**Background**

Sheet fabricators rout panels from plastic, composite and aluminium sheet, with several tools to each panel. They need a CNC gantry router that holds the sheet by vacuum and changes tools by itself. We expect to sell 30 machines a year.

**Goals**

- Working travel 3050 x 1520 x 250 mm.
- Rapid speed at least 20 m/min in plan and 12 m/min vertically.
- Repeatability 0.05 mm.
- At least 6 kW at the cutter, and 24,000 rpm.
- At least five tools of up to 3 kg each on board. The spindle reaches the tool store within 5 s from anywhere in the work area.
- The table carries 1000 kg. It also holds a single 900 x 900 mm offcut while the rest lies bare.
- Stock 180 mm thick passes under the bridge over the full working width.

**Constraints**

- Floor space 5.5 x 2.8 m, including everything that moves during work but not the operator's console. Headroom 2.6 m.
- Mass up to 4200 kg. The machine is moved by a truck whose forks are 200 mm wide, 60 mm thick and 1600 mm long, and open to 1.3 m between centres.
- Tool holders: ISO 30, which customers already own.
- Supply: 400 V three-phase, 12 kW; compressed air at 6 bar.
- The customer's vacuum pump gives 0.5 bar below atmosphere through two 80 mm lines. The dust extractor ends in an 80 mm hose.
- Dust and chips are abrasive and some conduct electricity.
- People walk beside the running machine. Any leading face of a moving part that touches a person must stop the machine before it crushes (ISO 13856-3, EN 60204-1). Gaps along the table must not trap fingers (ISO 13854).

# The design

**What the cutter and the sheet ask for**

I start with the cutting force. A 7.5 kW spindle with 6 N m covers the 6 kW asked for. On a 10 mm cutter that torque is 6 / 0.005 = 1200 N at the edge. Every axis has to push that, and the bridge has to resist it.

The table carries 9800 N. Holding an offcut is harder. A 900 mm square must cover a closed seal by itself, so four zones of 1600 x 800 are too large. Eight zones of 800 x 790 work: the cord loop in each measures 691 x 731 outside. I count only the grooves as suction area, which is 44% of the 669 x 709 inside the cord, or 0.21 m². At 0.5 bar that presses with 10 kN. With friction of 0.2 it holds 2 kN sideways against the cutter's 1.2 kN.

**Moving the bridge, not the bed**

A fixed bridge over a moving table is stiffer, but the table needs its own 3200 mm plus 3050 of travel. That is 6.25 m, and I have 5.5. So the bed stands still and the gantry runs along it.

The tool store could be a rack at the end of the bed. From the far end the gantry would need 3050 / 417 = 7.3 s to reach it, which is too long. I hang a six-place carousel on the gantry's near end instead. The longest way is then 1660 mm across the bridge: 3.3 s at 500 mm/s, or 3.7 s when accelerating at 1.5 m/s². The carousel sits in a drum outside the work area. An air cylinder slides it out 250 mm at 45 degrees, so that a fork meets the tool directly.

**Driving 3.8 m of screw**

Racks would save length, but their tooth play eats into 0.05 mm, so I choose preloaded ball screws of 20 mm lead. At 417 mm/s such a screw turns at 1250 rpm. The X screw's thread is 3838 long and 32 thick. Even clamped at both ends, it starts to whirl below 600 rpm. So the screws stand still under tension and the nuts turn.

Each nut is bolted to a C45 sleeve in two 7009 angular contact bearings. A toothed belt drives it, 24 to 48 teeth, from a 750 W servo at 2500 rpm. Thrust is 2.4 x 2 x 2π x 0.9 / 0.02 = 1357 N rated and 3958 N peak.

X gets two such drives. With a single screw at one side, a cut at the other side would leave 1200 N x 1.52 m = 1.8 kN m for the guides to hold square. Y uses the same drive on a 25 mm screw, because at 500 mm/s a turning Y screw would run at 95% or more of its own critical speed. Its 1357 N leaves little over a continuous full cut, and the peak covers the rest.

Z lifts about 50 kg, or 490 N. A 20 mm lead straight on the motor would give only 679 N, so Z has a 5 mm lead: 2714 N rated, and 250 mm/s at 3000 rpm. Its weight turns the screw with 0.39 N m, and the motor's brake holds 3.2.

**A bridge that gives little**

The beam is a 160 x 320 box with 10 mm walls, 1640 between the side plates. A full cut at mid-span bends it by F·L³/48EI = 0.013 mm. The cutter sits 422 below the beam's centre, and the twist adds 0.012 mm there. A 160 mm square tube of the same wall, on the same centre, would give 0.056 in total, so I keep the tall one. Guides and head add their own share, which must be measured.

**Straight rails on welded steel**

At 30 machines a year I want no castings or press tools. Base and gantry are S235, laser-cut or sawn, welded and stress-relieved. A weldment may be 2 mm out, while rail blocks tolerate a few hundredths.

Milling the 4.1 m base would need a large portal mill. I grind two separate rail bars instead, set them true on cast resin and bolt them down. The table plates lie on the same bars and on resin strips cast level with them.

The gantry is smaller, so its seats for the four X blocks and both nut housings are milled 3 deep in one set-up. Between each block and its seat goes a C45 packer of nominally 17, ground at assembly to the gap measured there. X and Y run on size 25 rails and Z on size 20. The moving gantry, about 650 kg, puts some 1600 N on each X block on average, which is rated at 26.5 kN.

The head is milled 6061 plate, to keep the moving mass down. Its plates are set true, then reamed and dowelled. Covers are folded 2 mm sheet. The table's top is grooved phenolic tile, which can be skimmed flat on the machine and replaced.

**Stopping before someone is hurt**

With what turns included, the gantry acts like about 1470 kg (an estimate). Peak thrust brakes it at 2 x 3958 / 1470 = 5.4 m/s², so it needs 16 mm from full speed. The X limit switches trip 21 before the buffers.

Foam bumpers lead both legs in both directions and the back of the drum. They trip within 15 mm; 30 ms of delay adds 12.5 and braking 16, together 43.5. The foam gives 60. Pressure-sensitive edges, 20 thick, stand ahead of the drum and the far upright. After a stop signal the axes brake first, and 0.2 s later their drives lose torque. The inverter keeps power for 4 s to brake the spindle. The table's edge strips stay 27 from the side plates and the X rails 28, so no finger is trapped there, even where the weldment is 2 out.

**Cables, hoses and dust**

Closed energy chains serve X, Y and Z. The thickest cable, 17 mm for the spindle, bends tightest in the Y chain: 150 / 17 = 8.8 diameters, so it must be rated for that. A small open chain carries the head's signals. Eight 50 mm hoses run inside the base from two banks of hand valves to the zones. Bellows seal the bridge's face. A brushed hood on its own air cylinder follows the work, and its duct ends in the 80 mm spigot for the extractor.

**Building and servicing it**

Rails, valves and hoses go in while the base is open, then the table. The screws come with their nut drives already built on them and the endless belts slipped over their ends. The gantry is lowered over the blocks, the packers are fitted, and motors and guards follow. Then come head, carousel, cabinet and console. The screws hang in bolted mounts, so an endless belt can be changed by freeing one end. The bellows peel off hook-and-loop tape.

**Check against the brief**

The foam bumpers, the guards along the X screws and the cover over the X rails and screws that this list calls for aren't in the model that follows. It can't be released without them.

- Travel: met, 3050 x 1520 x 250, with the buffers beyond it.
- Speed: met, 25 and 15 m/min.
- Repeatability: to be tested.
- Spindle: met, 7.5 kW and 28,000 rpm.
- Tool store: six places, met. The time is met too. At the 417 mm/s of X, the lift clear of a 180 mm block and the way across would take 5.2 s. Y therefore crosses to the store at its servo's full 3000 rpm, or 500 mm/s: 1660 / 500 + 500 / 1500 = 3.7 s, and 4.6 with the lift. The 11 mm of braking room that serve at 417 mm/s become 11 x (500 / 417)² = 16, and the limit switch at that end trips 18 before the buffer. Away from the store, the control keeps Y to 417 mm/s.
- 3 kg tools: not shown yet. Six of them with the sled make about 23 kg, or 0.72 J at 250 mm/s, and the cylinder's cushions take 0.4. So its throttles are set to 185 mm/s, which gives 0.39 J. That leaves under 3% on an estimated mass, so the loaded sled must be weighed and the throttles set slower to suit.
- Table load: to be tested. I expect about 0.1 mm of sag between bearers under 1000 kg.
- Offcut: met, 691 x 731 needed.
- 180 mm stock: met. The gussets leave 219 at the edge of the working width.
- Space: met, 4.92 x 2.52 m with the cabinet shut and the gantry at both ends of its travel, and 2.28 m high with the slide up.
- Mass and fork sizes: met, 3800 kg; the pockets are 238 x 68 inside and 1265 apart. For lifting, the gantry is run back until it just clears the truck, which comes from the side away from the carousel. Both forks then bear alike. With the pockets and the parked gantry 0.25 x 1265 / (1 - 650 / 3800) = 381 further forward, the rear fork would bear about three quarters of the mass, which could tip the truck.
- ISO 30, air, vacuum and dust connections: met.
- Dust: missed at the X rails and screws, otherwise to be tested. Bellows, door foam and filters protect the bridge and the cabinet, but the X rails and screws lie open under the table's edge and rely on wipers. Those of the ball nuts aren't specified yet and must be, and rails and screws need a cover against falling chips.
- Power: to be tested. Spindle and axes are rated at 10.5 kW together, before losses. With 0.24 for the 24 V supply, only 1.26 of the 12 kW are left for those, which is likely too little at full load. So the control must limit the spindle's power while the axes work hard; the brief asks for 6 of its 7.5 kW.
- Finger gaps along the table: met at its edge with 27 mm and at the rails with 28, about 100 mm below its top, but missed further down. Of these the weldment's error may take 2, and 25 are needed. Rails 10 further out would leave only 18 to the side plates. The end stops are no higher than the rails, and each has two small buffers that catch the block on either side of its rail. Below them the X nut housings pass the webs by 8 and the top flanges by 3, in the open. Guards along both screws must keep hands out; they aren't in the model yet.
- Stop on contact: missed in places. The drum's round outer flank and the head have no bumper. The edges are 20 thick, but the gantry runs on 12.5 + 16 = 28.5 after they trip. A marked floor won't hold people back, so foam bumpers like the legs' must replace the edges and also lead the drum's flank and the head. They add about 0.11 m a side, which the floor space allows; the head's overtravel and its room at the drum and the console must be worked out. At the foam bumpers it depends on the bought bumpers' trip and overtravel, to be tested.

design.py (build123d, millimetres) builds the pieces and their assembly, and ends with product, the parts list, where each made piece names the folder of its shop programs. Its other words: bodies: what moves as one, the first standing still; joins: how the copies of a body hold; joints: a tree, each at 0 in the pose drawn; stops: copies that meet at the end of a range; couples: gears, screws, belts and cables; cables: drawn only; order: each copy with the way it comes from, and how far; show: about six seconds of the product at work; slings: cloth or cord fast to two bodies; carries: the load of its use; yearly: how many are made in a year; spec: the ratings, loads, sizes and flows of such a product; drives: what moves each axis; tools: tool points with their payload; tolerances: datums, sizes and fits that matter, by piece. Part 1 of 7:

FILE: design.py
"""Three-axis gantry router, 3050 x 1520 x 250, with vacuum table, tool carousel and pedestal console.

x runs along the bed from the table's front edge, y across it (the valves are on the near side, -y), z up from the floor.
A pair of numbers is a span, from and to. Spans across the bed that both sides share are given for +y.
"""
import math
from collections import namedtuple

from build123d import *


NEAR, FAR = -1, 1
SIDES = (NEAR, FAR)
FRONT, REAR, TO_NEAR, TO_FAR, DOWN, UP = (-1, 0, 0), (1, 0, 0), (0, -1, 0), (0, 1, 0), (0, 0, -1), (0, 0, 1)
SHEET, PLATE, GRIND = 2, 10, 0.5  # covers; welded plates; what grinding takes off a straightened bar before it is fitted

# Screws: coarse pitch, clearance hole (ISO 273), counterbore; head diameter, height and key (ISO 4762, 7380, 10642)
PITCH = {3: 0.5, 4: 0.7, 5: 0.8, 6: 1, 8: 1.25, 10: 1.5, 24: 3}
CLEARANCE = {3: 3.4, 4: 4.5, 5: 5.5, 6: 6.6, 8: 9, 10: 11}
WIDE_CLEARANCE, LONG_COVERS = {4: 5.5, 5: 6.5, 6: 7.5}, ("Upper guard", "Lower guard", "Front strip", "Rear deck", "Y chain tray")  # for screws that stand metres apart
COUNTERBORE = {5: 10.5, 6: 11, 8: 15, 10: 18}
WELL = {8: 18.5, 10: 23}  # drilled down to a countersunk head that lies deep
LARGE_DOWEL, SMALL_DOWEL, DOWEL_PRESS = (8, 40), (6, 24), 0.02  # ISO 8734; the piece that keeps the pin is reamed under size
CLINCH_HOLE = 5.4  # for a self-clinching nut M4
CAP, BUTTON, SUNK = "Cap screw", "Button screw", "Countersunk screw"
STANDARD = {CAP: "ISO4762", BUTTON: "ISO7380", SUNK: "ISO10642"}
HEADS = {CAP: {3: (5.5, 3, 2.5), 4: (7, 4, 3), 5: (8.5, 5, 4), 6: (10, 6, 5), 8: (13, 8, 6), 10: (16, 10, 8)},
         BUTTON: {4: (7.6, 2.2, 2.5), 5: (9.5, 2.75, 3), 6: (10.5, 3.3, 4)},
         SUNK: {4: (8.96, 2.48, 2.5), 5: (11.2, 3.1, 3), 8: (17.92, 4.96, 5), 10: (22.4, 6.2, 6)}}

# Axes: where the spindle stands, and how far each slide runs from there to its buffers
SPINDLE_X, SPINDLE_Y, GAUGE_Z, TOOL_LENGTH = 2120, -100, 1000, 90
X_TRAVEL, Y_TRAVEL, Z_TRAVEL, X_START, CHANGE_Y = 3050, 1520, 250, 75, -900
X_OVERRUN, Y_OVERRUN, Z_OVERRUN = 25, 15, 5  # from the end of the working travel to the buffer
STORE_OVERRUN = 7  # more braking room at Y's near end: the head comes to the tool store at 500 mm/s, not 417
BRAKING_ROOMS = (21, 11, 3)  # X, Y and Z, from where a limit switch trips to the buffer
TABLE_TOP = 820
X_RANGE = (X_START - SPINDLE_X - X_OVERRUN, X_START + X_TRAVEL - SPINDLE_X + X_OVERRUN)
Y_RANGE = (CHANGE_Y - SPINDLE_Y - Y_OVERRUN - STORE_OVERRUN, Y_TRAVEL / 2 - SPINDLE_Y + Y_OVERRUN)
TIP_HEIGHT = GAUGE_Z - TOOL_LENGTH - TABLE_TOP
Z_RANGE = (-TIP_HEIGHT - Z_OVERRUN, Z_TRAVEL - TIP_HEIGHT + Z_OVERRUN)  # the control's limit, not the buffer, keeps a tool out of the tiles
HOOD_RANGE, CAROUSEL_STROKE = (-30, 50), 250  # the brush goes down to 6 over the tool's tip and up over the carousel's disc
HOOD_STROKE = HOOD_RANGE[1] - HOOD_RANGE[0]

# Base weldment
HALF_WIDTH = 800
GIRDER_X, WEB_Y, WEB_Z, WEB = (150, 4260), (694, 706), (106, 646), 12  # I girders welded from flats, not rolled
WEB_SEAM = 2000  # the near web is longer than the laser's table
BOTTOM_FLANGE_Y, BOTTOM_FLANGE_Z = (600, HALF_WIDTH), (90, WEB_Z[0])
TOP_FLANGE_Y, TOP_FLANGE_Z = (625, 775), (WEB_Z[1], 658)
# The ground rail bars and the table are set true on beds of resin, which take up the weldment's errors in place of a portal mill's cut
RAIL_BAR_X, RAIL_BAR_Y, RAIL_BAR_Z = (105, 4345), (710 + GRIND, 770), (662 + GRIND, 782)  # the rails on them stay 28 from the gantry's side plates
BAR_SCREW_XS, BAR_SCREW_Y, BAR_SCREW_SINK = range(170, GIRDER_X[1], 370), 742, 35  # the flange is drilled through the bar once that is set
FORK_XS, FORK_SECTION, FORK_CORNER = (1671, 2936), (250, 80, 6), 10
BULKHEAD_XS, BULKHEAD_WINDOW = (1450, 2410, 3050, 3650), ((-560, 560), (170, 570), 80)
BEARER_XS, BEARER_SECTION = (205, 810, *BULKHEAD_XS, 4205), (100, 100, 6)
STRINGER_YS, STRINGER_W, STRINGER_Z = (-275, 0, 275), 100, (758, 778)
TABLE_BED_W = 80
FOOT_XS, FOOT_Y, FOOT_D, FOOT_THREAD, FOOT_H = (215, 2250, 4170), 660, 80, 24, 130
HOSE_SLOT = ((3225, 3300), (235, 345), 8)
AIR_HOLE = (2280, 200)  # in the far web
SIDE_STOP_HOLES = [(x, 755) for x in (155, 385, 455, 525)]
SERVICE_HOLE, SERVICE_HOLE_D = (450, 290), 60  # in the rear plate

# Table: eight zones, each an aluminium plate with a grooved tile screwed on
ZONE_L, ZONE_W, STRIP_T, STRIP_H = 800, 790, 10, 40
SIDE_STRIP_Y = (ZONE_W, ZONE_W + 3)  # 27 from the gantry, 2 of them for the weldment's error, so that no finger is crushed (ISO 13854)
TABLE_PLATE_T, TILE_T = 30, 8
ZONE_XS = [STRIP_T + ZONE_L * (k + 0.5) for k in range(4)]
TABLE_END = STRIP_T + 4 * ZONE_L
GRID_PITCH, GRID_PADS, GROOVE_W, GROOVE_DEPTH, PORT_D = 40, 19, 10, 5, 46
ZONE_SCREWS, ZONE_SCREW_SINK = [(x, y) for x in (-200, 200) for y in (-360, 120, 360)], 9
TILE_SCREWS = [(u * x, v * y) for x, y in ((100, 100), (340, 300)) for u in SIDES for v in SIDES]  # where grooves cross, clear of the cord
CORD_X, CORD_Y = (-340, 340), (-340, 380)  # the grooves that the cord lies in, each loop one pitch toward the table's middle: a full sheet covers them all
CORD_W, CORD_H = 11, 7  # a sheet presses the cord down to the pads, by 29%
STRIP_SCREWS = [(45 + 160 * k, 804) for k in range(5)] + [(115 + 160 * k, 790) for k in range(5)]
DECK_X, DECK_T = (TABLE_END + 2, RAIL_BAR_X[1]), 3

# Vacuum: two manifolds with four ball valves each
VALVE_ROW_XS, VALVE_PITCH, VALVE_Y, VALVE_Z, MANIFOLD_Z, OUTLET_Z = (560, 1828), 124, -750, 288, 165, 352
VALVE_XS = [x + VALVE_PITCH * k for x in VALVE_ROW_XS for k in range(4)]
ZONE_PIPE, MAIN_PIPE, VALVE_BORE, BALL_D, STEM_D, STEM_SQUARE, INLET_OFFSET = 50, 80, 38, 58, 16, 11, -110
STUB_L, STUB_WALL, STUB_PLAY, INLET_WALL, STEM_PRESS = 80, 3, 0.2, 4, 0.1
STUB_HOLE, STUB_FLANGE, STUB_SEAT, STUB_GASKET_T = 70, (84, 6), (85, 8), 3  # a hose is drawn up through the plate, clipped to its stub and let down again
ZONE_HOSE_HOLE, MAIN_HOSE_HOLE = 66, 100
MANIFOLD_LUGS = [(VALVE_PITCH * k, 52) for k in (0.5, 2.5)]
VALVE_COVER_X = (-182, 554)  # from the row's first valve
VALVE_COVER_SCREWS, COVER_POST_AT, COVER_POST_D = 420, (2.5 * VALVE_PITCH, 281), 12
VALVE_COVER_FOLD = [(-WEB_Y[1], 445), (-WEB_Y[1], 414), (-HALF_WIDTH, 362), (-HALF_WIDTH, BOTTOM_FLANGE_Z[0])]
CHART_X, CHART_Z, CHART_T = (1213, 1510), (230, 440), 1
RATING_PLATE_X, RATING_PLATE_Z = (3990, 4110), (555, 620)
VACUUM_INLETS = [(-150, 230), (-350, 230)]  # in the rear plate
AIR_PANEL_X, AIR_PANEL_Z, PANEL_T = (3410, 4030), (170, 480), 3

# Profile rails: width, height, waist, screw, hole, counterbore and its depth, pitch; block height, gap, width, length, steel length, holes, their thread and its depth
Guide = namedtuple("Guide", "w h waist screw hole head sink pitch top gap block_w block_l steel_l holes tap deep")
GUIDE_25 = Guide(23, 22, 16.6, (6, 25), 7, 11, 9, 60, 40, 5.5, 48, 84, 58, (35, 35), 6, 8)
LOW_GUIDE_25 = GUIDE_25._replace(top=36)
SEAT_DEPTH = 3  # the seats of the X blocks and nut housings are milled into the welded, stress-relieved gantry in one set-up
GUIDE_20 = Guide(20, 17.5, 14.6, (5, 20), 6, 9.5, 8.5, 60, 30, 4.6, 44, 78, 50, (36, 32), 5, 6)
WIDE_GUIDE_12 = Guide(24, 8.5, 22, (4, 12), 4.5, 8, 4.5, 40, 14, 3.4, 40, 60.4, 45.6, (28, 28), 3, 3.6)
NIPPLE_D, NIPPLE_H = 8, 4  # funnel grease nipples, DIN 3405
X_RAIL_Z, X_BLOCK_XS = 710, (2352, 3188)
Y_RAIL_X, Y_RAIL_ZS, Y_BLOCK_YS = 2400, (1109, 1375), (-146, 6)
Z_RAIL_YS, Z_BLOCK_ZS = (SPINDLE_Y - 60, SPINDLE_Y + 60), (1275, 1475)
BLOCK_REACH = [(blocks[0] - guide.block_l / 2 + travel[0], blocks[1] + guide.block_l / 2 + travel[1]) for blocks, guide, travel in
               ((X_BLOCK_XS, GUIDE_25, X_RANGE), (Y_BLOCK_YS, GUIDE_25, Y_RANGE), (Z_BLOCK_ZS, GUIDE_20, Z_RANGE))]
RAIL_RUN_OUT = (30, 25, 21)  # rail beyond the blocks when a buffer is first touched
X_STOPS, Y_STOPS, Z_STOPS = [(low - more, high + more) for (low, high), more in zip(BLOCK_REACH, RAIL_RUN_OUT)]
# A switch trips as a block's steel body, behind the plastic end cap, reaches its middle
SWITCH_INSETS = [room + (guide.block_l - guide.steel_l) / 2 for room, guide in zip(BRAKING_ROOMS, (GUIDE_25, GUIDE_25, GUIDE_20))]
X_SWITCHES, Y_SWITCHES, Z_SWITCHES = [(low + inset, high - inset) for (low, high), inset in zip(BLOCK_REACH, SWITCH_INSETS)]
Y_SWITCHES = (Y_SWITCHES[0] + STORE_OVERRUN, Y_SWITCHES[1])
X_RAIL_L, Y_RAIL_L, Z_RAIL_L = [b - a - 1 for a, b in (X_STOPS, Y_STOPS, Z_STOPS)]
STOP_L, STOP_W, STOP_H, STOP_SINK, STOP_SCREWS = 35, 48, GUIDE_25.h, 7, [(-21, -8), (-21, 8)]  # these keep the X blocks on their rails while the screws are out, and are no higher than the rails
BUFFER_D, BUFFER_H, BUFFERS_AT = 10, 15, [(-17, 14), (17, 14)]  # on either side of the rail
RING_BUFFER_D, X_BUFFER_L, Y_BUFFER_L, RING_BUFFER_GRIP = 63, 50, 53, 0.7  # polyurethane rings on the screws: they give 16 under full speed and peak thrust
Z_STOP, Z_STOP_SCREWS, Z_STOP_SINK, Z_BUFFER, Z_BUFFER_AXIS = (30, 40, 60), [(-10, -11), (-10, 11)], 5, 30, 47.5  # the slide's spacers strike these
SLIDE_SPACER_Z = (Z_STOPS[0] + Z_BUFFER - Z_RANGE[0], Z_STOPS[1] - Z_BUFFER - Z_RANGE[1])

# Driven nuts of X and Y: z runs along the screw from the housing's pulley face, x toward the motor
LEAD, X_SCREW_D, Y_SCREW_D, SCREW_END_D = 20, 32, 25, 20
SCREW_END_L, TENSION_GAP, SHIM_T = 28, 2, 2  # one end is clamped against its shoulder; the other has a gap, and its nut pulls the screw taut with 5 kN
NUT_D, NUT_FLANGE_D, NUT_FLANGE_T, NUT_L, NUT_CIRCLE = 50, 80, 12, 54, 65
NUT_BEARING = (45, 55, 75, 16)  # 7009: bore, inner ring, outside, width
BEARING_NIP = 0.5  # outer rings stand proud of their seat, by 0.2 at the worst tolerances, so that the plate over them clamps them
HOUSING_X, HOUSING_HALF, HOUSING_L, HOUSING_BORE = (-48, 58), 48, 60, 66
SLEEVE_Z, SLEEVE_CUP_END, SLEEVE_SHOULDER_D, SLEEVE_BORE = (-125, 54), -64, 54, 34
SLEEVE_OUTSIDE = [(NUT_BEARING[0] - 2, SLEEVE_Z[1]), (NUT_BEARING[0], SLEEVE_Z[1] - 1), (NUT_BEARING[0], -2 * NUT_BEARING[3]), (SLEEVE_SHOULDER_D, -2 * NUT_BEARING[3]),
                  (SLEEVE_SHOULDER_D, SLEEVE_CUP_END), (NUT_FLANGE_D, SLEEVE_CUP_END), (NUT_FLANGE_D, SLEEVE_Z[0])]
SLEEVE_INSIDE = [(NUT_D + 1, SLEEVE_Z[0]), (NUT_D, SLEEVE_Z[0] + 0.5), (NUT_D, SLEEVE_Z[0] + NUT_L + 1), (SLEEVE_BORE, SLEEVE_Z[0] + NUT_L + 1), (SLEEVE_BORE, SLEEVE_Z[1])]
SLEEVE_THREAD, SLEEVE_PITCH = (40, SLEEVE_Z[1]), 1.5  # M45 x 1.5 for a KM9 nut
BELT_PITCH, BELT_W, BELT_Z, NUT_TEETH, MOTOR_TEETH = 5, 25, 26.5, 48, 24  # HTD 5M
BELT_BACK, BELT_LAND, BELT_TOOTH = 1.17, 0.57, [(0.6, 1.9), (1.3, 1.2), (1.5, 0)]
PULLEY_Z, PULLEY_FLANGE = (11.5, 41.5), 1.5
BELT_TEETH, BELT_CENTRES = 85, 121
KEY_W, KEY_L, KEY_DEPTH = 6, 22, 3.5  # DIN 6885
MOTOR_PLATE_T, MOTOR_PLATE_SCREWS = 8, [(x, y) for x in (-30, 30) for y in (-37, 37)]
BELT_GUARD_LIFT, BELT_GUARD_SCREWS = 52, [(50, -14), (50, 14)]
Y_STRIKER_SCREWS = [*BELT_GUARD_SCREWS, (-39, -26), (-39, 26)]
NUT_GUARD_D, NUT_GUARD_FLANGE, NUT_GUARD_NOSE, NUT_GUARD_SCREWS, SCREW_GAP, GREASE_HOLE = 90, 4, 8, 78, X_SCREW_D + 4, 9
X_STRIKER_L, X_STRIKER_H, X_STRIKER_SCREWS = 60, 70, (42, 48)
SERVO_W, SERVO_SPIGOT, SERVO_CIRCLE, SERVO_FLANGE, SERVO_SHAFT, SERVO_SHAFT_L = 80, 70, 90, 10, 19, 40  # 750 W, 80 frame
SERVO_REGISTER = SERVO_SPIGOT + 0.04
SERVO_L, BRAKE_SERVO_L, PLUG_L, ROTOR_D, ROTOR_Z = 140, 185, 12, 42, (-80, -25)
X_SCREW_Y, X_SCREW_Z, X_SCREW_X, X_DRIVE_X = 762, 595, (290, 4130), 2690
SCREW_BRACKET, BRACKET_CORNER = (90, 70, 80), 3
Y_SCREW_X, Y_SCREW_Z, Y_DRIVE_Y = 2408, 1184, -125
Y_MOUNT, Y_MOUNT_SCREWS = (72, 88, 12), (48, 64)  # set in line with the nut, then drilled through; with one off, the belt passes the screw's end

# Gantry weldment
SIDE_PLATE_Y, UPRIGHT_X, UPRIGHT_Y, UPRIGHT_Z, UPRIGHT_T, UPRIGHT_BEND = (820, 840), (2460, 2980), 1000, (800, 1072), 8, 10
DRIVE_TONGUE, CHAIN_TONGUE, SIDE_PLATE_Z = ((2600, 2688), 547), ((2900, 2970), 495), (680, 760)
GANTRY_FOOT_X = (2260, 3280)
SIDE_PLATES = ("Side plate", "Far side plate")  # near and far: one outline, with the seats on opposite faces
SEAT_Y, SEAT_MARGIN = SIDE_PLATE_Y[0] + SEAT_DEPTH, 6  # a seat ends so far beyond what lies on it
SEAT_WALL, X_HOUSING_FOOT = SIDE_PLATE_Y[1] - SEAT_Y, SEAT_Y - X_SCREW_Y
PACKER_T = SEAT_Y - RAIL_BAR_Y[1] - LOW_GUIDE_25.top  # nominal: each packer is fitted to its own gap
BEAM_X, BEAM_Y, BEAM_Z, BEAM_WALL, BEAM_CORNER = (2460, 2620), (-1070, 1000), (1082, 1402), 10, 15
X_SCREW_L, Y_SCREW_L = X_SCREW_X[1] - X_SCREW_X[0] - TENSION_GAP, BEAM_Y[1] - BEAM_Y[0] + 2 * PLATE - TENSION_GAP
# The faces that strike the ring buffers, from the housing's pulley face
X_NOSE_Z, X_STRIKER_Z = X_SCREW_X[0] + X_BUFFER_L - X_RANGE[0] - X_DRIVE_X, X_SCREW_X[1] - X_BUFFER_L - X_RANGE[1] - X_DRIVE_X
Y_NOSE_Z = Y_DRIVE_Y + Y_RANGE[1] + Y_BUFFER_L - BEAM_Y[1]
PAD_X, PAD_H, PAD_SCREW_YS = (Y_RAIL_X, Y_RAIL_X + 55 - GRIND), 45, range(-1030, BEAM_Y[1], 180)  # ground, and bedded in resin like the rail bars
PAD_BED_ZS = ((BEAM_Z[0] + BEAM_CORNER, BEAM_Z[0] + PAD_H), (BEAM_Z[1] - PAD_H, BEAM_Z[1] - BEAM_CORNER))
GUSSET_XS, GUSSET_EDGE = (2476, 2594), [(SIDE_PLATE_Y[0] - 75, BEAM_Z[0]), (SIDE_PLATE_Y[0], BEAM_Z[0] - 165)]
CAP_WINDOW = ((2700, 2860), (860, 975), 15)  # cable way
GUARD_X, GUARD_END, GUARD_NARROW, GUARD_LIP = (2330, 2455), -1300, 2406, 20
BELLOWS_X, BELLOWS_Z, FABRIC, NEAR_PLEATS, FAR_PLEATS = (2333, 2359), (1085, 1399), 0.8, 42, 38
DRIVE_COVER_Z, COVER_FLANGE, DRIVE_COVER_SLIT = (480, 798), 25, ((940, 985), (638, 641))
BLOCK_COVER_X, BLOCK_COVER_Z = (GANTRY_FOOT_X[0], 2430), (738, 830)
CONDUIT_X, CONDUIT_Y, TUBE_WALL, TUBE_CORNER = 2560, (-620, -200), 4, 6
EDGE_L, EDGE_W, EDGE_H = 570, 30, 20  # pressure-sensitive edges
EDGE_ARM_X, EDGE_ARM_Y, EDGE_ARM_H, EDGE_SLOPE, EDGE_STRUT_L, EDGE_STRUT_T, EDGE_FOOT = (1600, 2150), -1160, 40, 27, 520, 15, 20
EDGE_POST_X, EDGE_POST_Z = (2268, 2293), (UPRIGHT_Z[0], 1372)
EDGE_ARM_SCREWS = [(x, z) for x in (1875, 1907) for z in (772, 792)]
OUTRIGGER_X, OUTRIGGER_L, OUTRIGGER_H, SHELF_RIB_X = (2575, 2635), 200, 150, (1860, 2630)  # they carry the carousel's shelf and the edge arm
BELLOWS_FRAME_T, BELLOWS_FRAME_SCREWS = 6, [(2369, 1358), (2342, 1324), (2342, 1160), (2369, 1126)]

# Pressure-sensitive bumpers (ISO 13856-3) lead both gantry legs both ways, and the drum's back: length and width of the foam, thickness of its back and of what carries it
Bumper = namedtuple("Bumper", "l w back carrier")
BUMPER, NARROW_BUMPER = Bumper(240, 200, 3, 8), Bumper(290, 50, 15, 20)
FOAM_DEPTH, FOAM_CORNER, BUMPER_FLANGE, BUMPER_LAND = 100, 20, 25, 10  # the land leaves room for the carrier's weld
BUMPER_SCREWS, NARROW_BUMPER_SCREWS = (BUMPER.l + BUMPER_FLANGE, 140), [(-100, 0), (100, 0)]
BUMPER_GLAND, BUMPER_GLAND_HOLE, BUMPER_GLAND_PROUD = 12, 12.5, 8  # the leads' gland locates a bumper in its carrier
TOE_BUMPER_Y, FRONT_BUMPER_Z, REAR_BUMPER_Z, DRUM_BUMPER_X, DRUM_BUMPER_Z = 925, 620, 790, 2690, 930
BUMPER_ARM_X, BUMPER_ARM_Z, BUMPER_ARM_H, BUMPER_ARM_SLOPE = 2135, 779, 30, 21  # from the shelf rib down toward the bed, ahead of the near leg
BUMPER_PLATE_L = BUMPER.l + 2 * (BUMPER_FLANGE + BUMPER_LAND)

# Carousel and its drum
DRUM_X, DRUM_Y, DRUM_R, DRUM_Z, DRUM_MOUTH, SHELF_T = 2368, -1170, 278, (802, 1056), -1100, 12
SHELF_TOP = DRUM_Z[0] + SHELF_T
END_BOX_PLAN, END_BOX_Z = [(2230, -1090), (2230, -1256), (2321, -1306), (2490, -1306), (2490, -1090)], (DRUM_Z[1] + SHEET, 1314)
DRUM_CABLE_HOLE, END_BOX_CABLE_HOLE = (2555, -1110), (-1150, 1260)
BUTTON_BOX, BUTTON_BOX_Z, BUTTON_BOX_SCREWS = (240, 136, 70), 1246, (216, 112)
BUTTON_CABLE_HOLE = (END_BOX_PLAN[3][1] + BUTTON_BOX[2] / 2, BUTTON_BOX_Z)
POCKETS, POCKET_R, DISC_R, DISC_T = 6, 115, 80, 10  # for tools to 120 from the gauge line and 70 across
# The sled's track slants from the drum's middle to the spindle's change place, so that a fork slides straight onto the tool; x and y below count from that place
TRACK_ANGLE, CAROUSEL_Y = 45, -POCKET_R - CAROUSEL_STROKE
SLED_RAIL_Y, SLED_BLOCK_YS, SLED_T = (-616, -205), (-574, -495), 15
SLED_RAIL_L = SLED_RAIL_Y[1] - SLED_RAIL_Y[0]
SLED_Z = (SHELF_TOP + WIDE_GUIDE_12.top, SHELF_TOP + WIDE_GUIDE_12.top + SLED_T)
PUSHER_X, PUSHER_Y, PUSHER_ANGLE = -80, -320, (60, 40, 6, 40)
INDEXER_W, INDEXER_HOLES, INDEXER_H, INDEXER_CIRCLE, INDEXER_PILOT, INDEXER_PLUG_Z = 100, 84, 110, 44, 20, 18
FORK_T, FORK_MOUTH, FORK_SEAT, FORK_HALF, FORK_X = 12, 43, 44.6, 32, (-68, 18)  # from the tool's axis, x outward
FORK_SLIT, FORK_SCREWS, FORK_SINK = ((-42, -9), 16), [(-58, -12), (-58, 12)], 5.5
TAPER_D, TAPER_L, HOLDER_FLANGE, HOLDER_FLANGE_Z, CUTTER_D = 31.75, 48, 50, (-19.1, -3.2), 10  # ISO 7388-1 size 30, 7:24
V_GROOVE_Z, V_GROOVE_D, V_GROOVE_ROOT, V_GROOVE_ANGLE = -11.1, 44.3, 3.75, 60  # the same standard's gripper groove
CAROUSEL_GAUGE = SLED_Z[1] + INDEXER_H + DISC_T + FORK_T / 2 - V_GROOVE_Z
CYLINDER_BORE, CYLINDER_ROD, CYLINDER_NOSE, CYLINDER_DEAD, CYLINDER_REACH, ROD_THREAD_L, NOSE_PITCH = 16, 6, 16, 52, 22, 16, 1.5  # ISO 6432
NOSE_HOLE, ROD_SHOULDER = CYLINDER_NOSE + 0.5, CYLINDER_REACH + 4  # the rod's thread sets the end of the stroke, and a nut locks it

# Head
SADDLE_X, SADDLE_Y, SADDLE_Z = (2335, 2360), (-188, 48), BELLOWS_Z
COLUMN_X, COLUMN_Z, PACKER_Z, COLUMN_SCREW_ZS = (2305, 2325), (1085, 1860), (1105, 1380), (1200, 1325)
HEAD_CABLE_HOLE, HEAD_CABLE_HOLE_D, ROOF_CABLE_HOLE = (22, 1240), 32, (2400, -50)
SLIDE_X, SLIDE_HALF, SLIDE_Z = (2220, 2240), 84, (1175, 1520)
Z_SCREW_X, Z_SCREW_D, Z_LEAD, Z_SCREW_Z, Z_JOURNAL_L, Z_END_D, Z_END_L = 2272, 25, 5, (1340, 1740), 35, 17, 50
Z_BEARING, Z_BEARING_LIP, BEARING_CAP_T = (20, 27, 42, 12), 36, 4  # 7004
Z_NUT_D, Z_NUT_FLANGE, Z_NUT_FLATS, Z_NUT_CIRCLE, Z_NUT_Z = 40, 62, 48, 51, 1490
BEARING_SHELF_Z, MOTOR_SHELF_Z, COUPLING_Z = (1735, 1764), (COLUMN_Z[1], 1875), (1800, 1866)
MOUNT_X, MOUNT_HALF, MOUNT_Z = (2180, SLIDE_X[0]), 86, (SLIDE_Z[0], 1410)
MOUNT_STEP = (8, 64)  # passes the head's front panel
SPINDLE_W, SPINDLE_BODY_Z, SPINDLE_NOSE_D, SPINDLE_SHAFT_D = 120, (150, 415), 100, 55  # from the gauge line
SPINDLE_ROTOR_D, SPINDLE_ROTOR_Z = 62, (180, 330)
SPINDLE_BLOWER_H, SPINDLE_DUCTS, SPINDLE_DUCT_D = 45, 90, 22  # the motor's own blower drives air down four finned ducts in its corners
SPINDLE_BOX = ((-92, -60), (-48, 24), (365, SPINDLE_BODY_Z[1]))
SPINDLE_PORTS = {"power": ((-77, -31), 26), "sensors": ((-77, -6), 15), "air": ((-77, 13), 12)}
SPINDLE_SCREWS, SPINDLE_DOWELS = [(y, z) for y in (-25, 25) for z in (215, 310)], [(0, 192), (0, 335)]
SPINDLE_SLOT = (12, 15)  # length and depth; the lower dowel sets the spindle's height, the upper one stands in this slot and sets it upright
HEAD_FRONT, HEAD_BACK, HEAD_TOP, HEAD_SOFFIT = 2215, 2825, 1983, 1490
HEAD_ROOF = [(HEAD_BACK, 1832), (2545, HEAD_TOP)]
HEAD_SKIRT, HEAD_PANEL_Z = (2328, 1088), 1522
TIE_BAR_X, TIE_BAR_SCREW_ZS = 2436, (1765, 1795)
SPINDLE_COVER_X, SPINDLE_COVER_Z = (1995, 2212), (1177, 1620)
CARRIER_Z, BAND_Z = (MOUNT_Z[0] - 6, MOUNT_Z[0]), 1100
BAND_PLAN = [(2110, 100), (1950, 100), (1950, -130), (2005, -190), (2180, -190)]
BAND_STAY, BAND_SCREW_ZS = (12, 6), (1122, 1138, 1154)
HOOD_Z, HOOD_BORE, HOOD_CHANNEL, BRUSH_H = (985, 1015), 106, (110, 26), 36
HOOD_PLAN = [(1928, -192, 16), (2211, -192, 88), (2211, -30, 88), (2085, 90, 50), (1958, 90, 14), (1958, -95, 30), (1928, -160, 16)]
HOSE_AT, HOSE_D, LIFT_AT, ROD_D = (2045, 30), 80, (1974, -80), 12
BUSH_D, BUSH_L, BUSH_FLANGE, BUSH_CIRCLE = 21, 57, (32, 6), 32  # long ball bush with a square flange
GUIDE_RODS = [(1945, -175), (2140, 8)]
ROD_TAPS = (12, 14)  # depth at foot and top
HOOD_SCREWS = [(2180, -140), (2060, -160), (1995, -20), (2160, -20), (1974, 74)]
NOZZLE_AT, NOZZLE_STANDOFF, NOZZLE_TILT, NOZZLE_AT_WORK = (40, 1000), 17, 30, 90  # swung up for work, the lance lies under the hood's floor and aims through a gap in the brush
NOZZLE_SWING, BRUSH_GAP, BRUSH_GAP_ANGLE = (-141, NOZZLE_AT_WORK + 1.5), 14, 165
NOZZLE_JOINTS = [(-19, 0, 0), (-85, 3, 25), (-41, 69, -4), (88, 89, -79), (89, 101, -84)]
LIFT_ROD_L, GUIDE_ROD_L, HOSE_STUB_L = CARRIER_Z[1] - HOOD_RANGE[1] - ROD_SHOULDER - HOOD_Z[1], 200, 80
DUCT_X, DUCT_Y, DUCT_TOP = (2000, 2090), (-10, 70), 1425
PLENUM_FOLD = [(DUCT_Y[1], DUCT_TOP), (95, 1467), (95, 1630), (DUCT_Y[0], 1630), (DUCT_Y[0], DUCT_TOP)]
PLENUM_OUTLET_Z, OUTLET_STUB = 1550, (-5, 40)
MIST_HOLE, MIST_VALVE_AT, HEAD_REGULATOR_AT, HEAD_AIR_HOLE = (-40, 1410), (-62, 1345), (2440, 1700), (2356, 1700)
FAN_AT, FAN_W, FAN_T, FAN_HOLES = (-62, 1575), 80, 25, 71.5

# Energy chains: width, height, link pitch, bend radius, middle across, corners of the centre line
Chain = namedtuple("Chain", "w h pitch r across corners")
X_CHAIN = Chain(80, 50, 60, 190, 775, [(2400, 136), (3680, 136), (3680, 523), (2915, 523)])
Y_CHAIN = Chain(80, 50, 45, 150, 2675, [(-80, 1345), (-935, 1345), (-935, 1615), (-440, 1741, 1600), (-192, 1741)])
Z_CHAIN = Chain(80, 35, 30, 180, -140, [(2407, 1900), (2407, 2177), (1975, 2177), (2145, 1655), (2145, 1585)])  # with the slide down, its arch clears the Z servo's plug
SMALL_CHAIN = Chain(30, 20, 28, 98, 20, [(2230, 1925), (2230, 2160), (2030, 2160), (2030, 1660)])
CHAIN_WALL, CLIP_T, CLIP_L, CHAIN_PLATE_T, CHAIN_POST_T = 1.5, 3, 36, 4, 6
CLIP_HOLES, SMALL_CLIP_HOLES = [(0, -16), (0, 16)], [(-9, 0), (9, 0)]
X_TRAY_X, Y_TRAY_Y = (2380, 4250), (BEAM_Y[0], 700)

# Cabinet
CABINET_BACK, CABINET_Z, CABINET_NOSE, CABINET_RIDGE, LINTEL_Z = 100, (105, 772), -235, -125, 658
CABINET_Y = (SHEET - HALF_WIDTH, HALF_WIDTH - SHEET)
DOOR, DOOR_X, DOOR_Z, DOOR_LEAN, DOOR_GAP, DOOR_SWING = (790, 548, 18), -218, 380, 3.5, 3, (217, 125)
DOOR_INSET, JAMB_W = HALF_WIDTH - DOOR_GAP - DOOR[0], 16  # the rim closes on foam that lies on a jamb
LATCH_INSET, LATCH_RISE, HINGE_RISE, HINGE_STANDOFF, HINGE_D, HINGE_L = 45, 197, 175, 4.5, 8, 50
MULLION_W, MULLION_DEPTH = 60, (-31, -25)
GRILLE_AT, GRILLE_W, GRILLE_CUTOUT, LOUVRES = (-46, 532), 255, 224, 14
FILTER_FAN_DEPTH, OUTLET_GRILLE_AT, ISOLATOR_AT = 95, (GRILLE_AT[0], 370), (0, 660)
BUTTON_HOLE, BUTTON_THREAD = 22.3, 22  # IEC 60947-5-1
LEGEND, LEGEND_RISE = (27, 20, 1), 27
CABINET_BOLTS = [(y, z) for y in (-560, 560) for z in (200, 550)]
GEAR_PANEL_X, GEAR_PANEL_Y, GEAR_PANEL_Z = (76, 80), (45, 685), (148, 650)
GEAR_PANEL_T = GEAR_PANEL_X[1] - GEAR_PANEL_X[0]
GEAR_BOLTS = [(y, z) for y in (-665, -65, 65, 665) for z in (165, 633)]
GROMMET_HOLE, MAINS_HOLE = 25, 35
# What runs through the X chain: diameter, place across the chain, layer
Lane = namedtuple("Lane", "d across tier")
LANES = {"X2": Lane(12, -30, -10), "spindle": Lane(17, -12.5, -10), "Z": Lane(12, 5, -10), "Y": Lane(12, 20, -10), "stepper": Lane(8, 32.5, -10),
         "earth": Lane(6, -32, 10), "stop": Lane(6, 1, 10), "X1": Lane(12, 12.5, 10), "multicore": Lane(14, 28.5, 10)}
HOSE_LANES = {"sled air": Lane(6, -23, 10), "head air": Lane(6, -14, 10), "oil": Lane(4, -6, 10)}
CABLE_EXIT, EXIT_AT = ((704, 794), (134, 200), 6), (749, 160)
BASE_LEADS, BASE_LEAD_Z = {"earth": (6, 714), "air panel": (6, 726), "air dump": (4, 737), "X1": (4, 746), "X2": (4, 755), "X limit": (4, 780)}, 190  # diameter and y at the exit
EARTH_AT, LUG_T, LUG_L = (65, 195), 2, 28
DIN_Y, SIGNAL_DIN_Y, DIN_Z = (120, 620), (-520, -280), 240  # EN 60715, 35 x 7.5
BOARD, BOARD_HOLES, BOARD_HOLE_D, BOARD_LIFT = (130, 80, 2.4), (120, 70), 3.2, 8
# Bought control gear and air fittings: width, height, depth
CASES = {"Servo drive": (60, 170, 150), "Stepper drive": (35, 120, 90), "Numerical control": (220, 170, 90), "Spindle inverter": (150, 240, 170),
         "Braking resistor": (60, 220, 40), "Mains filter": (70, 220, 90), "Power supply": (85, 125, 125), "Isolator": (100, 130, 80),
         "Solenoid valve": (55, 60, 68), "Pressure switch": (40, 60, 50), "Mist oil tank": (70, 110, 70), "Mist valve": (45, 60, 36),
         "Junction box": (90, 70, 38), "Home switch": (20, 30, 10), "Air regulator": (40, 40, 44), "Camera": (30, 44, 100)}
DIN_CASES = {"Terminal block": (120, 55, 48), "Safety relay": (45, 100, 110), "Contactor": (55, 85, 95), "Control breaker": (36, 85, 70), "Main breaker": (54, 85, 70),
             "Servo breaker": (54, 85, 70), "Spindle breaker": (54, 85, 70), "Mains terminals": (20, 55, 48), "Signal terminals": (130, 70, 60), "Standstill monitor": (45, 100, 110)}
DIN_CASE_YS = (185, 400, 460, 515, 570, 282, 341, 609, -370, -470)

# Console, from the middle of its foot's front edge; the screen faces -y
CONSOLE = Pos(-524, 905, 0) * Rot(0, 0, -37)
STAND_HALF, STAND_DEPTH, STAND_TOE, STAND_SLOPE, STAND_T = 240, 400, 22, 17, 3
POST_W, POST_Y, WEDGE_Y, WEDGE_TOP = 250, (245, 305), 125, 290
SOLE_T, POST_CABLE_Z = 15, 210
SOLE_DEPTH, ANCHOR_HOLES, ANCHOR_D = 570, [(-190, 520), (190, 520)], 13  # the sole reaches out behind, against a push on the screen, and takes two floor anchors
DESK_HALF, DESK_Y, DESK_Z, DESK_CORNER = 235, (190, 310), (1000, 1540), 12
BEZEL, SCREEN, SCREEN_Z, KEY_STRIP = (410, 455), (304, 228), 1330, ((-185, 185), (1064, 1158), 3)  # 15 inch
SCREEN_HOLES, SCREEN_DEPTH, KEY_Z, KEY_XS, KEY_PLATE = (370, 270), 55, 1108, (-22, 38), (112, 62)
KEYBOARD_FOLD, KEYBOARD_HALF, KEYBOARD_T = [(POST_Y[0], 975), (DESK_Y[0], 975), (-20, 895), (-10, 868)], 190, 4
KEYBOARD_HOLES = [(-140, 0), (140, 0)]
HANDLE_X, HANDLE_Y, HANDLE_Z, HANDLE_D, HANDLE_CLAMP_ZS = 292, 215, (1055, 1490), 20, (1127, 1422)


# ---------------------------------------------------------------- features

CUT = Mode.SUBTRACT
NORMAL = {"X": REAR, "Y": TO_FAR, "Z": UP}


def middle(span):
    return (span[0] + span[1]) / 2


def about(centre, size):
    return (centre - size / 2, centre + size / 2)


def onward(start, size):
    return (start, start + size)


def sided(side, span):
    return (side * span[0], side * span[1])


def corners(width, height):
    return [(u * width / 2, v * height / 2) for u in SIDES for v in SIDES]


def bolt_circle(diameter, count, start=0):
    angles = [math.radians(start + 360 * k / count) for k in range(count)]
    return [(diameter / 2 * math.cos(a), diameter / 2 * math.sin(a)) for a in angles]


def window(u, v, radius=0):
    return [(u[0], v[0], radius), (u[1], v[0], radius), (u[1], v[1], radius), (u[0], v[1], radius)]


def seat(origin, normal, along=None):
    """A place whose z is the normal and whose x runs along."""
    return Location(Plane(origin, x_dir=along, z_dir=normal))


def rounding(before, corner, after, radius):
    """Start, middle and end of the arc that rounds a corner."""
    a, b = (before - corner).normalized(), (after - corner).normalized()
    half = math.radians(a.get_angle(b)) / 2
    leg = radius / math.tan(half)
    return corner + a * leg, corner + (a + b).normalized() * (radius / math.sin(half) - radius), corner + b * leg


def outline(points):
    """A flat face inside the corners (u, v) or (u, v, radius)."""
    spots = [Vector(p[0], p[1]) for p in points]
    turns = [rounding(spots[k - 1], spot, spots[(k + 1) % len(spots)], p[2]) if p[2:] and p[2] else (spot,) for k, (spot, p) in enumerate(zip(spots, points))]
    edges = []
    for turn, following in zip(turns, turns[1:] + turns[:1]):
        if len(turn) == 3:
            edges.append(Edge.make_three_point_arc(*turn))
        if (following[0] - turn[-1]).length > 1e-6:
            edges.append(Edge.make_line(turn[-1], following[0]))
    return Face(Wire(edges))


def across(axis, at):
    """The sketch plane square to an axis: (y, z) across X, (x, z) across Y, (x, y) across Z."""
    return {"X": Plane.YZ.offset(at), "Y": Plane.XZ.offset(-at), "Z": Plane.XY.offset(at)}[axis]


def prism(axis, span, points, mode=Mode.ADD):
    with BuildSketch(across(axis, min(span))) as section:
        add(outline(points))
    extrude(section.sketch, abs(span[1] - span[0]), dir=NORMAL[axis], mode=mode)


def slab(x, y, z, mode=Mode.ADD):
    with Locations((middle(x), middle(y), middle(z))):
        Box(*(abs(b - a) for a, b in (x, y, z)), mode=mode)


def rod(axis, span, diameter, centres=((0, 0),), mode=Mode.ADD, bore=0):
    with BuildSketch(across(axis, min(span))) as section:
        with Locations(*centres):
            Circle(diameter / 2)
            if bore:
                Circle(bore / 2, mode=CUT)
    extrude(section.sketch, abs(span[1] - span[0]), dir=NORMAL[axis], mode=mode)


def box_tube(axis, span, u, v, wall, radius=None):
    radius = radius or 2 * wall
    prism(axis, span, window(u, v, radius))
    prism(axis, span, window((u[0] + wall, u[1] - wall), (v[0] + wall, v[1] - wall), radius - wall), CUT)


def turned(points, mode=Mode.ADD):
    """Revolves the corners (diameter, z) or (diameter, z, radius) about z."""
    with BuildSketch(Plane.XZ) as section:
        add(outline([(p[0] / 2, *p[1:]) for p in points]))
    revolve(section.sketch, Axis.Z, mode=mode)


def folded(axis, span, points, thickness=SHEET, radius=None):
    """Bent sheet: the points run along one face, and the metal lies on their left."""
    radius = radius or thickness
    spots = [Vector(*p) for p in points]
    ways = [(b - a).normalized() for a, b in zip(spots, spots[1:])]
    face, back = [], []
    for spot, come, go in zip(spots, ways[:1] + ways, ways + ways[-1:]):
        turn = come.cross(go).Z
        radii = (0, 0) if abs(turn) < 1e-9 else (radius + thickness, radius) if turn > 0 else (radius, radius + thickness)
        behind = spot + Vector(0, 0, 1).cross(come + go) * (thickness / (1 + come.dot(go)))
        face.append((spot.X, spot.Y, radii[0]))
        back.append((behind.X, behind.Y, radii[1]))
    prism(axis, span, face + back[::-1])


def centre_line(chain):
    """Point and direction at each joint of an energy chain."""
    spots = [Vector(*p[:2]) for p in chain.corners]
    bends = [rounding(*spots[k:k + 3], (*p, chain.r)[2]) for k, p in enumerate(chain.corners[1:-1])]
    with BuildLine() as path:
        for bend, following in zip([spots[:1], *bends], [*bends, spots[-1:]]):
            Line(bend[-1], following[0])
            if len(following) == 3:
                ThreePointArc(*following)
    line = path.wire()
    links = round(line.length / chain.pitch)
    return [(line.position_at(k / links), line.tangent_at(k / links)) for k in range(links + 1)]


def belt_geometry():
    """Pitch radii of both pulleys, the slope of the runs and their length."""
    large, small = (teeth * BELT_PITCH / math.tau for teeth in (NUT_TEETH, MOTOR_TEETH))
    slope = math.asin((large - small) / BELT_CENTRES)
    return large, small, slope, BELT_CENTRES * math.cos(slope)


def pulley_places():
    """Nut pulley and motor pulley, each turned so that a groove takes a tooth of the belt."""
    large, small, slope, run = belt_geometry()
    top = math.pi / 2 - slope
    return Rot(0, 0, math.degrees(top + BELT_PITCH / 2 / large)), Pos(BELT_CENTRES, 0, 0) * Rot(0, 0, math.degrees(top + (run - BELT_PITCH / 2) / small))


def rail_holes(guide, length):
    count = int((length - 16) // guide.pitch) + 1
    return [(guide.pitch * (k - (count - 1) / 2), 0) for k in range(count)]


def lug_holes(name):
    return [(0, side * (CASES[name][1] / 2 + 7)) for side in SIDES]


def cabinet_front(z):
    """x of the leaning face that the doors close on."""
    lean = math.radians(DOOR_LEAN)
    return DOOR_X + (DOOR[2] + DOOR_GAP) / math.cos(lean) - (z - DOOR_Z) * math.tan(lean)


def stand_top(y):
    return STAND_TOE + y * math.tan(math.radians(STAND_SLOPE))


# ---------------------------------------------------------------- where the copies stand

HERE = Location()
OTHER_UPRIGHT = Pos(2 * middle(UPRIGHT_X), 0, 0) * Rot(0, 0, 180)
ZONES = [Pos(x, side * ZONE_W / 2, RAIL_BAR_Z[1]) * Rot(0, 0, 90 + 90 * side) for side in SIDES for x in ZONE_XS]
VALVES = [Pos(x, VALVE_Y, VALVE_Z) for x in VALVE_XS]
VALVE_BALLS = [VALVES[0] * Rot(0, 90, 0), *VALVES[1:]]
X_BLOCKS = [seat((x, side * RAIL_BAR_Y[1], X_RAIL_Z), (0, side, 0), way) for side in SIDES for x, way in zip(X_BLOCK_XS, (REAR, FRONT))]
BRACKET_SEATS = [seat((x + end * SCREW_BRACKET[0] / 2, side * WEB_Y[1], X_SCREW_Z), (0, side, 0), REAR) for side in SIDES for x, end in zip(X_SCREW_X, SIDES)]
DRIVES = [*(seat((X_DRIVE_X, side * X_SCREW_Y, X_SCREW_Z), REAR, (0, side, 0)) for side in SIDES), seat((Y_SCREW_X, Y_DRIVE_Y, Y_SCREW_Z), TO_NEAR, UP)]
DRIVE_NAMES, DRIVE_LINKS = ("X1", "X2", "Y"), ("gantry", "gantry", "carriage")
SLEEVES = [drive * pulley_places()[0] for drive in DRIVES]
ROTORS = [drive * pulley_places()[1] for drive in DRIVES]
SERVOS = [drive * Pos(BELT_CENTRES, 0, 0) for drive in DRIVES]
NUT_BEARINGS = [drive * Pos(0, 0, -NUT_BEARING[3] * k) for drive in DRIVES for k in (2, 1)]
Z_AXIS = Pos(Z_SCREW_X, SPINDLE_Y, 0)
Z_BEARINGS = [Z_AXIS * Pos(0, 0, Z_SCREW_Z[1] + Z_BEARING[3] * k) for k in (0, 1)]
Z_SERVO = Z_AXIS * seat((0, 0, MOTOR_SHELF_Z[1]), DOWN, REAR)
STOPS = [seat((x, side * RAIL_BAR_Y[1], X_RAIL_Z), (0, side, 0), way) for side in SIDES for x, way in zip(X_STOPS, (REAR, FRONT))]
SLIDE_STOPS = [seat((COLUMN_X[0], y, z), FRONT, way) for y in Z_RAIL_YS for z, way in zip(Z_STOPS, (UP, DOWN))]
Y_MOUNTS = [seat((Y_SCREW_X, y + end * PLATE, Y_SCREW_Z), (0, end, 0), REAR) for y, end in zip(BEAM_Y, SIDES)]
SPINDLE = Pos(SPINDLE_X, SPINDLE_Y, GAUGE_Z)
TRACK = Pos(SPINDLE_X, CHANGE_Y, 0) * Rot(0, 0, TRACK_ANGLE)
CAROUSEL = TRACK * Pos(0, CAROUSEL_Y, SLED_Z[1])
FORKS = [CAROUSEL * Rot(0, 0, 90 + 360 * k / POCKETS) * Pos(POCKET_R, 0, INDEXER_H + DISC_T + FORK_T / 2) for k in range(POCKETS)]  # the first is empty, and faces the change place
TOOLS = [SPINDLE, *(fork * Pos(0, 0, -V_GROOVE_Z) for fork in FORKS[1:])]
PUSHER = TRACK * seat((PUSHER_X, PUSHER_Y, middle(SLED_Z)), TO_FAR, UP)
HOOD_LIFT = seat((*LIFT_AT, CARRIER_Z[1]), DOWN, FRONT)
NOZZLE = seat((HOOD_PLAN[4][0] - NOZZLE_STANDOFF, *NOZZLE_AT), REAR, TO_NEAR) * Rot(0, 0, -NOZZLE_TILT)
BAND_CORNER = Vector(*BAND_PLAN[3])
BAND_STAYS = [seat(BAND_CORNER + way * 16, way.cross(Vector(UP)) * sense, UP) for k, sense in ((2, -1), (4, 1)) for way in [(Vector(*BAND_PLAN[k]) - BAND_CORNER).normalized()]]
CABINET_FACE = Pos(DOOR_X, 0, DOOR_Z) * Rot(0, -DOOR_LEAN, 0) * seat((0, 0, 0), FRONT, TO_NEAR)
DOORS = [CABINET_FACE * Rot(0, 0, turn) * Pos(DOOR_GAP + DOOR[0] / 2, 0, 0) for turn in (0, 180)]
HINGES = [door * Pos(DOOR[0] / 2 + DOOR_INSET + HINGE_STANDOFF, side * HINGE_RISE, -DOOR[2] - DOOR_GAP / 2) for door in DOORS for side in SIDES]
LATCHES = [door * Pos(LATCH_INSET - DOOR[0] / 2, side * LATCH_RISE, 0) for door in DOORS for side in SIDES]
BUTTON_LID = seat((END_BOX_PLAN[3][0] + BUTTON_BOX[0] / 2, END_BOX_PLAN[3][1], BUTTON_BOX_Z), TO_NEAR, REAR)
CHAMFER_ENDS = Vector(*END_BOX_PLAN[1]), Vector(*END_BOX_PLAN[2])
END_BOX_CHAMFER = seat(middle(CHAMFER_ENDS), (CHAMFER_ENDS[1] - CHAMFER_ENDS[0]).cross(Vector(UP)), CHAMFER_ENDS[1] - CHAMFER_ENDS[0])
EDGE_STRUT = Pos(EDGE_ARM_X[0] + 24, EDGE_ARM_Y, DRUM_Z[0]) * Rot(0, -EDGE_SLOPE, 0)

BUMPER_ARM = Pos(BUMPER_ARM_X, EDGE_ARM_Y + 1.5 * EDGE_W, BUMPER_ARM_Z) * Rot(-BUMPER_ARM_SLOPE, 0, 0) * seat((0, BUMPER_LAND + NARROW_BUMPER.l / 2, 0), FRONT, TO_NEAR)
BUMPERS = [place * Pos(0, 0, BUMPER.carrier) for place in (
    *(seat((GANTRY_FOOT_X[1], side * TOE_BUMPER_Y, REAR_BUMPER_Z), REAR, UP) for side in SIDES), seat((GANTRY_FOOT_X[0], TOE_BUMPER_Y, FRONT_BUMPER_Z), FRONT, UP),
    seat((DRUM_BUMPER_X, -UPRIGHT_Y - BUMPER_PLATE_L / 2, DRUM_BUMPER_Z), REAR, TO_NEAR))]  # on both rear toes, on the far front toe, behind the drum
KEYBOARD_ENDS = Vector(0, *KEYBOARD_FOLD[2]), Vector(0, *KEYBOARD_FOLD[1])
KEYBOARD = CONSOLE * seat(middle(KEYBOARD_ENDS), Vector(REAR).cross(KEYBOARD_ENDS[1] - KEYBOARD_ENDS[0]), REAR)
HEAD_SIDE_Y, COVER_SIDE_Y = SADDLE_Y[0] - SHEET, SPINDLE_Y - MOUNT_HALF - SHEET


def on_gear_panel(y, z):
    return seat((GEAR_PANEL_X[0], y, z), FRONT, TO_NEAR)


def on_air_panel(x, z):
    return seat((x, -WEB_Y[1] - PANEL_T, z), TO_NEAR, REAR)


def on_cabinet(side, x, z):
    return seat((x, side * HALF_WIDTH, z), (0, side, 0), (-side, 0, 0))


def on_console(x, z):
    return CONSOLE * seat((x, DESK_Y[0] - SHEET, z), TO_NEAR, REAR)


def chain_clip(chain, axis, end, under):
    """The place of the clip that holds a chain's first (0) or last (-1) link; its base lies toward under."""
    tip, behind = (Vector(chain.across, *p) if axis == "X" else Vector(p[0], chain.across, p[1]) for p in (chain.corners[end], chain.corners[1 if end == 0 else -2]))
    along = (behind - tip).normalized()
    return seat(tip + along * CLIP_L / 2 + Vector(under) * (chain.h / 2 + CLIP_T), -Vector(under), along)


CLIPS = [chain_clip(chain, axis, end, under) for chain, axis, under in ((X_CHAIN, "Y", DOWN), (Y_CHAIN, "X", DOWN), (Z_CHAIN, "Y", REAR)) for end in (0, -1)]
SMALL_CLIPS = [chain_clip(SMALL_CHAIN, "Y", end, FRONT) for end in (0, -1)]

# Fittings in 22 mm holes: piece, panel, link, place
PANEL_FITTINGS = [
    ("Stop button", "Near cabinet side", "frame", on_cabinet(NEAR, -108, 708)),
    ("Data socket", "Near cabinet side", "frame", on_cabinet(NEAR, -134, 354)),
    ("Cable gland", "Far cabinet side", "frame", on_cabinet(FAR, 40, 212)),
    ("Stop button", "Button box lid", "gantry", BUTTON_LID * Pos(-50, -10, 0)),
    ("White button", "Button box lid", "gantry", BUTTON_LID * Pos(62, -10, 0)),
    *(("White button", "End box wall", "gantry", Pos(0, 0, z) * END_BOX_CHAMFER) for z in (1232, 1164)),
    ("White button", "Spindle cover", "slide", seat((2040, COVER_SIDE_Y, 1519), TO_NEAR, REAR)),
    ("Red button", "Spindle cover", "slide", seat((SPINDLE_COVER_X[0], -128, 1568), FRONT)),
    ("Stop button", "Console front", "frame", on_console(-140, KEY_Z)),
    *(("Key switch", "Console front", "frame", on_console(x, KEY_Z)) for x in KEY_XS),
    ("Green button", "Console front", "frame", on_console(100, KEY_Z + 21)),
    ("Square red button", "Console front", "frame", on_console(100, KEY_Z - 21)),
    ("Port strip", "Console front", "frame", on_console(-78, KEY_Z)),
    *(("Latch housing", "Cabinet door", ("near door", "far door")[k // 2], place) for k, place in enumerate(LATCHES)),
]


def fittings(name):
    return [place for piece, _, _, place in PANEL_FITTINGS if piece == name]


# A piece that isn't listed has one copy, drawn where it stands.
PLACES = {
    "Fork pocket": [Pos(x, 0, 0) for x in FORK_XS],
    **dict.fromkeys(("Top flange", "Rail bar bed"), [Pos(2 * middle(GIRDER_X), 0, 0) * Rot(0, 0, 180), HERE]),
    "Bulkhead": [Pos(x, 0, 0) for x in BULKHEAD_XS],
    "Bearer": [Pos(x, 0, 0) for x in BEARER_XS],
    **dict.fromkeys(("Outer stringer", "Outer table bed"), [Pos(0, STRINGER_YS[k], 0) for k in (0, 2)]),
    "Vacuum inlet": [seat((GIRDER_X[1], y, z), REAR) for y, z in VACUUM_INLETS],
    "Levelling foot": [Pos(x, side * FOOT_Y, 0) for side in SIDES for x in FOOT_XS],
    "Foot nut": [seat((x, side * FOOT_Y, BOTTOM_FLANGE_Z[0]), DOWN) for side in SIDES for x in FOOT_XS],
    "Table plate": ZONES,
    "Rail pad bed": [Pos(0, 0, middle(height)) for height in PAD_BED_ZS],
    **dict.fromkeys(("Grid tile", "Zone stub", "Stub flange", "Stub gasket"), [zone * Pos(0, 0, TABLE_PLATE_T) for zone in ZONES]),
    "Zone seal": [Pos(math.copysign(GRID_PITCH, TABLE_END / 2 - zone.position.X), 0, TABLE_PLATE_T) * zone for zone in ZONES],
    "Side strip": [Pos(STRIP_T + TABLE_END, 0, 0) * Rot(0, 0, 180), HERE],
    "Manifold": [Pos(x, VALVE_Y, MANIFOLD_Z) for x in VALVE_ROW_XS],
    "Valve body": VALVES, "Valve ball": VALVE_BALLS, "Valve handle": VALVE_BALLS,
    "Valve cover": [Pos(x, 0, 0) for x in VALVE_ROW_XS], "Cover post": [seat((x + COVER_POST_AT[0], -HALF_WIDTH, COVER_POST_AT[1]), TO_NEAR) for x in VALVE_ROW_XS],
    "X rail": [seat((middle(X_STOPS), side * RAIL_BAR_Y[1], X_RAIL_Z), (0, side, 0), REAR) for side in SIDES],
    "X block": X_BLOCKS, "Gantry packer": [block * Pos(0, 0, LOW_GUIDE_25.top) for block in X_BLOCKS],
    "Y rail": [seat((Y_RAIL_X, middle(Y_STOPS), z), FRONT, TO_FAR) for z in Y_RAIL_ZS],
    "Y block": [seat((Y_RAIL_X, y, z), FRONT, way) for z in Y_RAIL_ZS for y, way in zip(Y_BLOCK_YS, (TO_FAR, TO_NEAR))],
    "Z rail": [seat((COLUMN_X[0], y, middle(Z_STOPS)), FRONT, UP) for y in Z_RAIL_YS],
    "Z block": [seat((COLUMN_X[0], y, z), FRONT, way) for y in Z_RAIL_YS for z, way in zip(Z_BLOCK_ZS, (UP, DOWN))],
    "Sled rail": [TRACK * seat((0, middle(SLED_RAIL_Y), SHELF_TOP), UP, TO_FAR)],
    "Sled block": [TRACK * seat((0, y, SHELF_TOP), UP, TO_FAR) for y in SLED_BLOCK_YS],
    "Sled": [TRACK], "Cylinder bracket": [TRACK],
    "End stop": [stop * Pos(-BUFFER_H, 0, 0) for stop in STOPS],
    "Buffer": [stop * Pos(-BUFFER_H, y, z) * Rot(0, 90, 0) for stop in STOPS for y, z in BUFFERS_AT],
    "X buffer": [seat((x, side * X_SCREW_Y, X_SCREW_Z), way) for side in SIDES for x, way in zip(X_SCREW_X, (REAR, FRONT))],
    "Y buffer": [seat((Y_SCREW_X, y, Y_SCREW_Z), way) for y, way in zip(BEAM_Y, (TO_FAR, TO_NEAR))],
    "Z stop": SLIDE_STOPS, "Z buffer": [stop * Pos(0, 0, Z_BUFFER_AXIS) * Rot(0, 90, 0) for stop in SLIDE_STOPS],
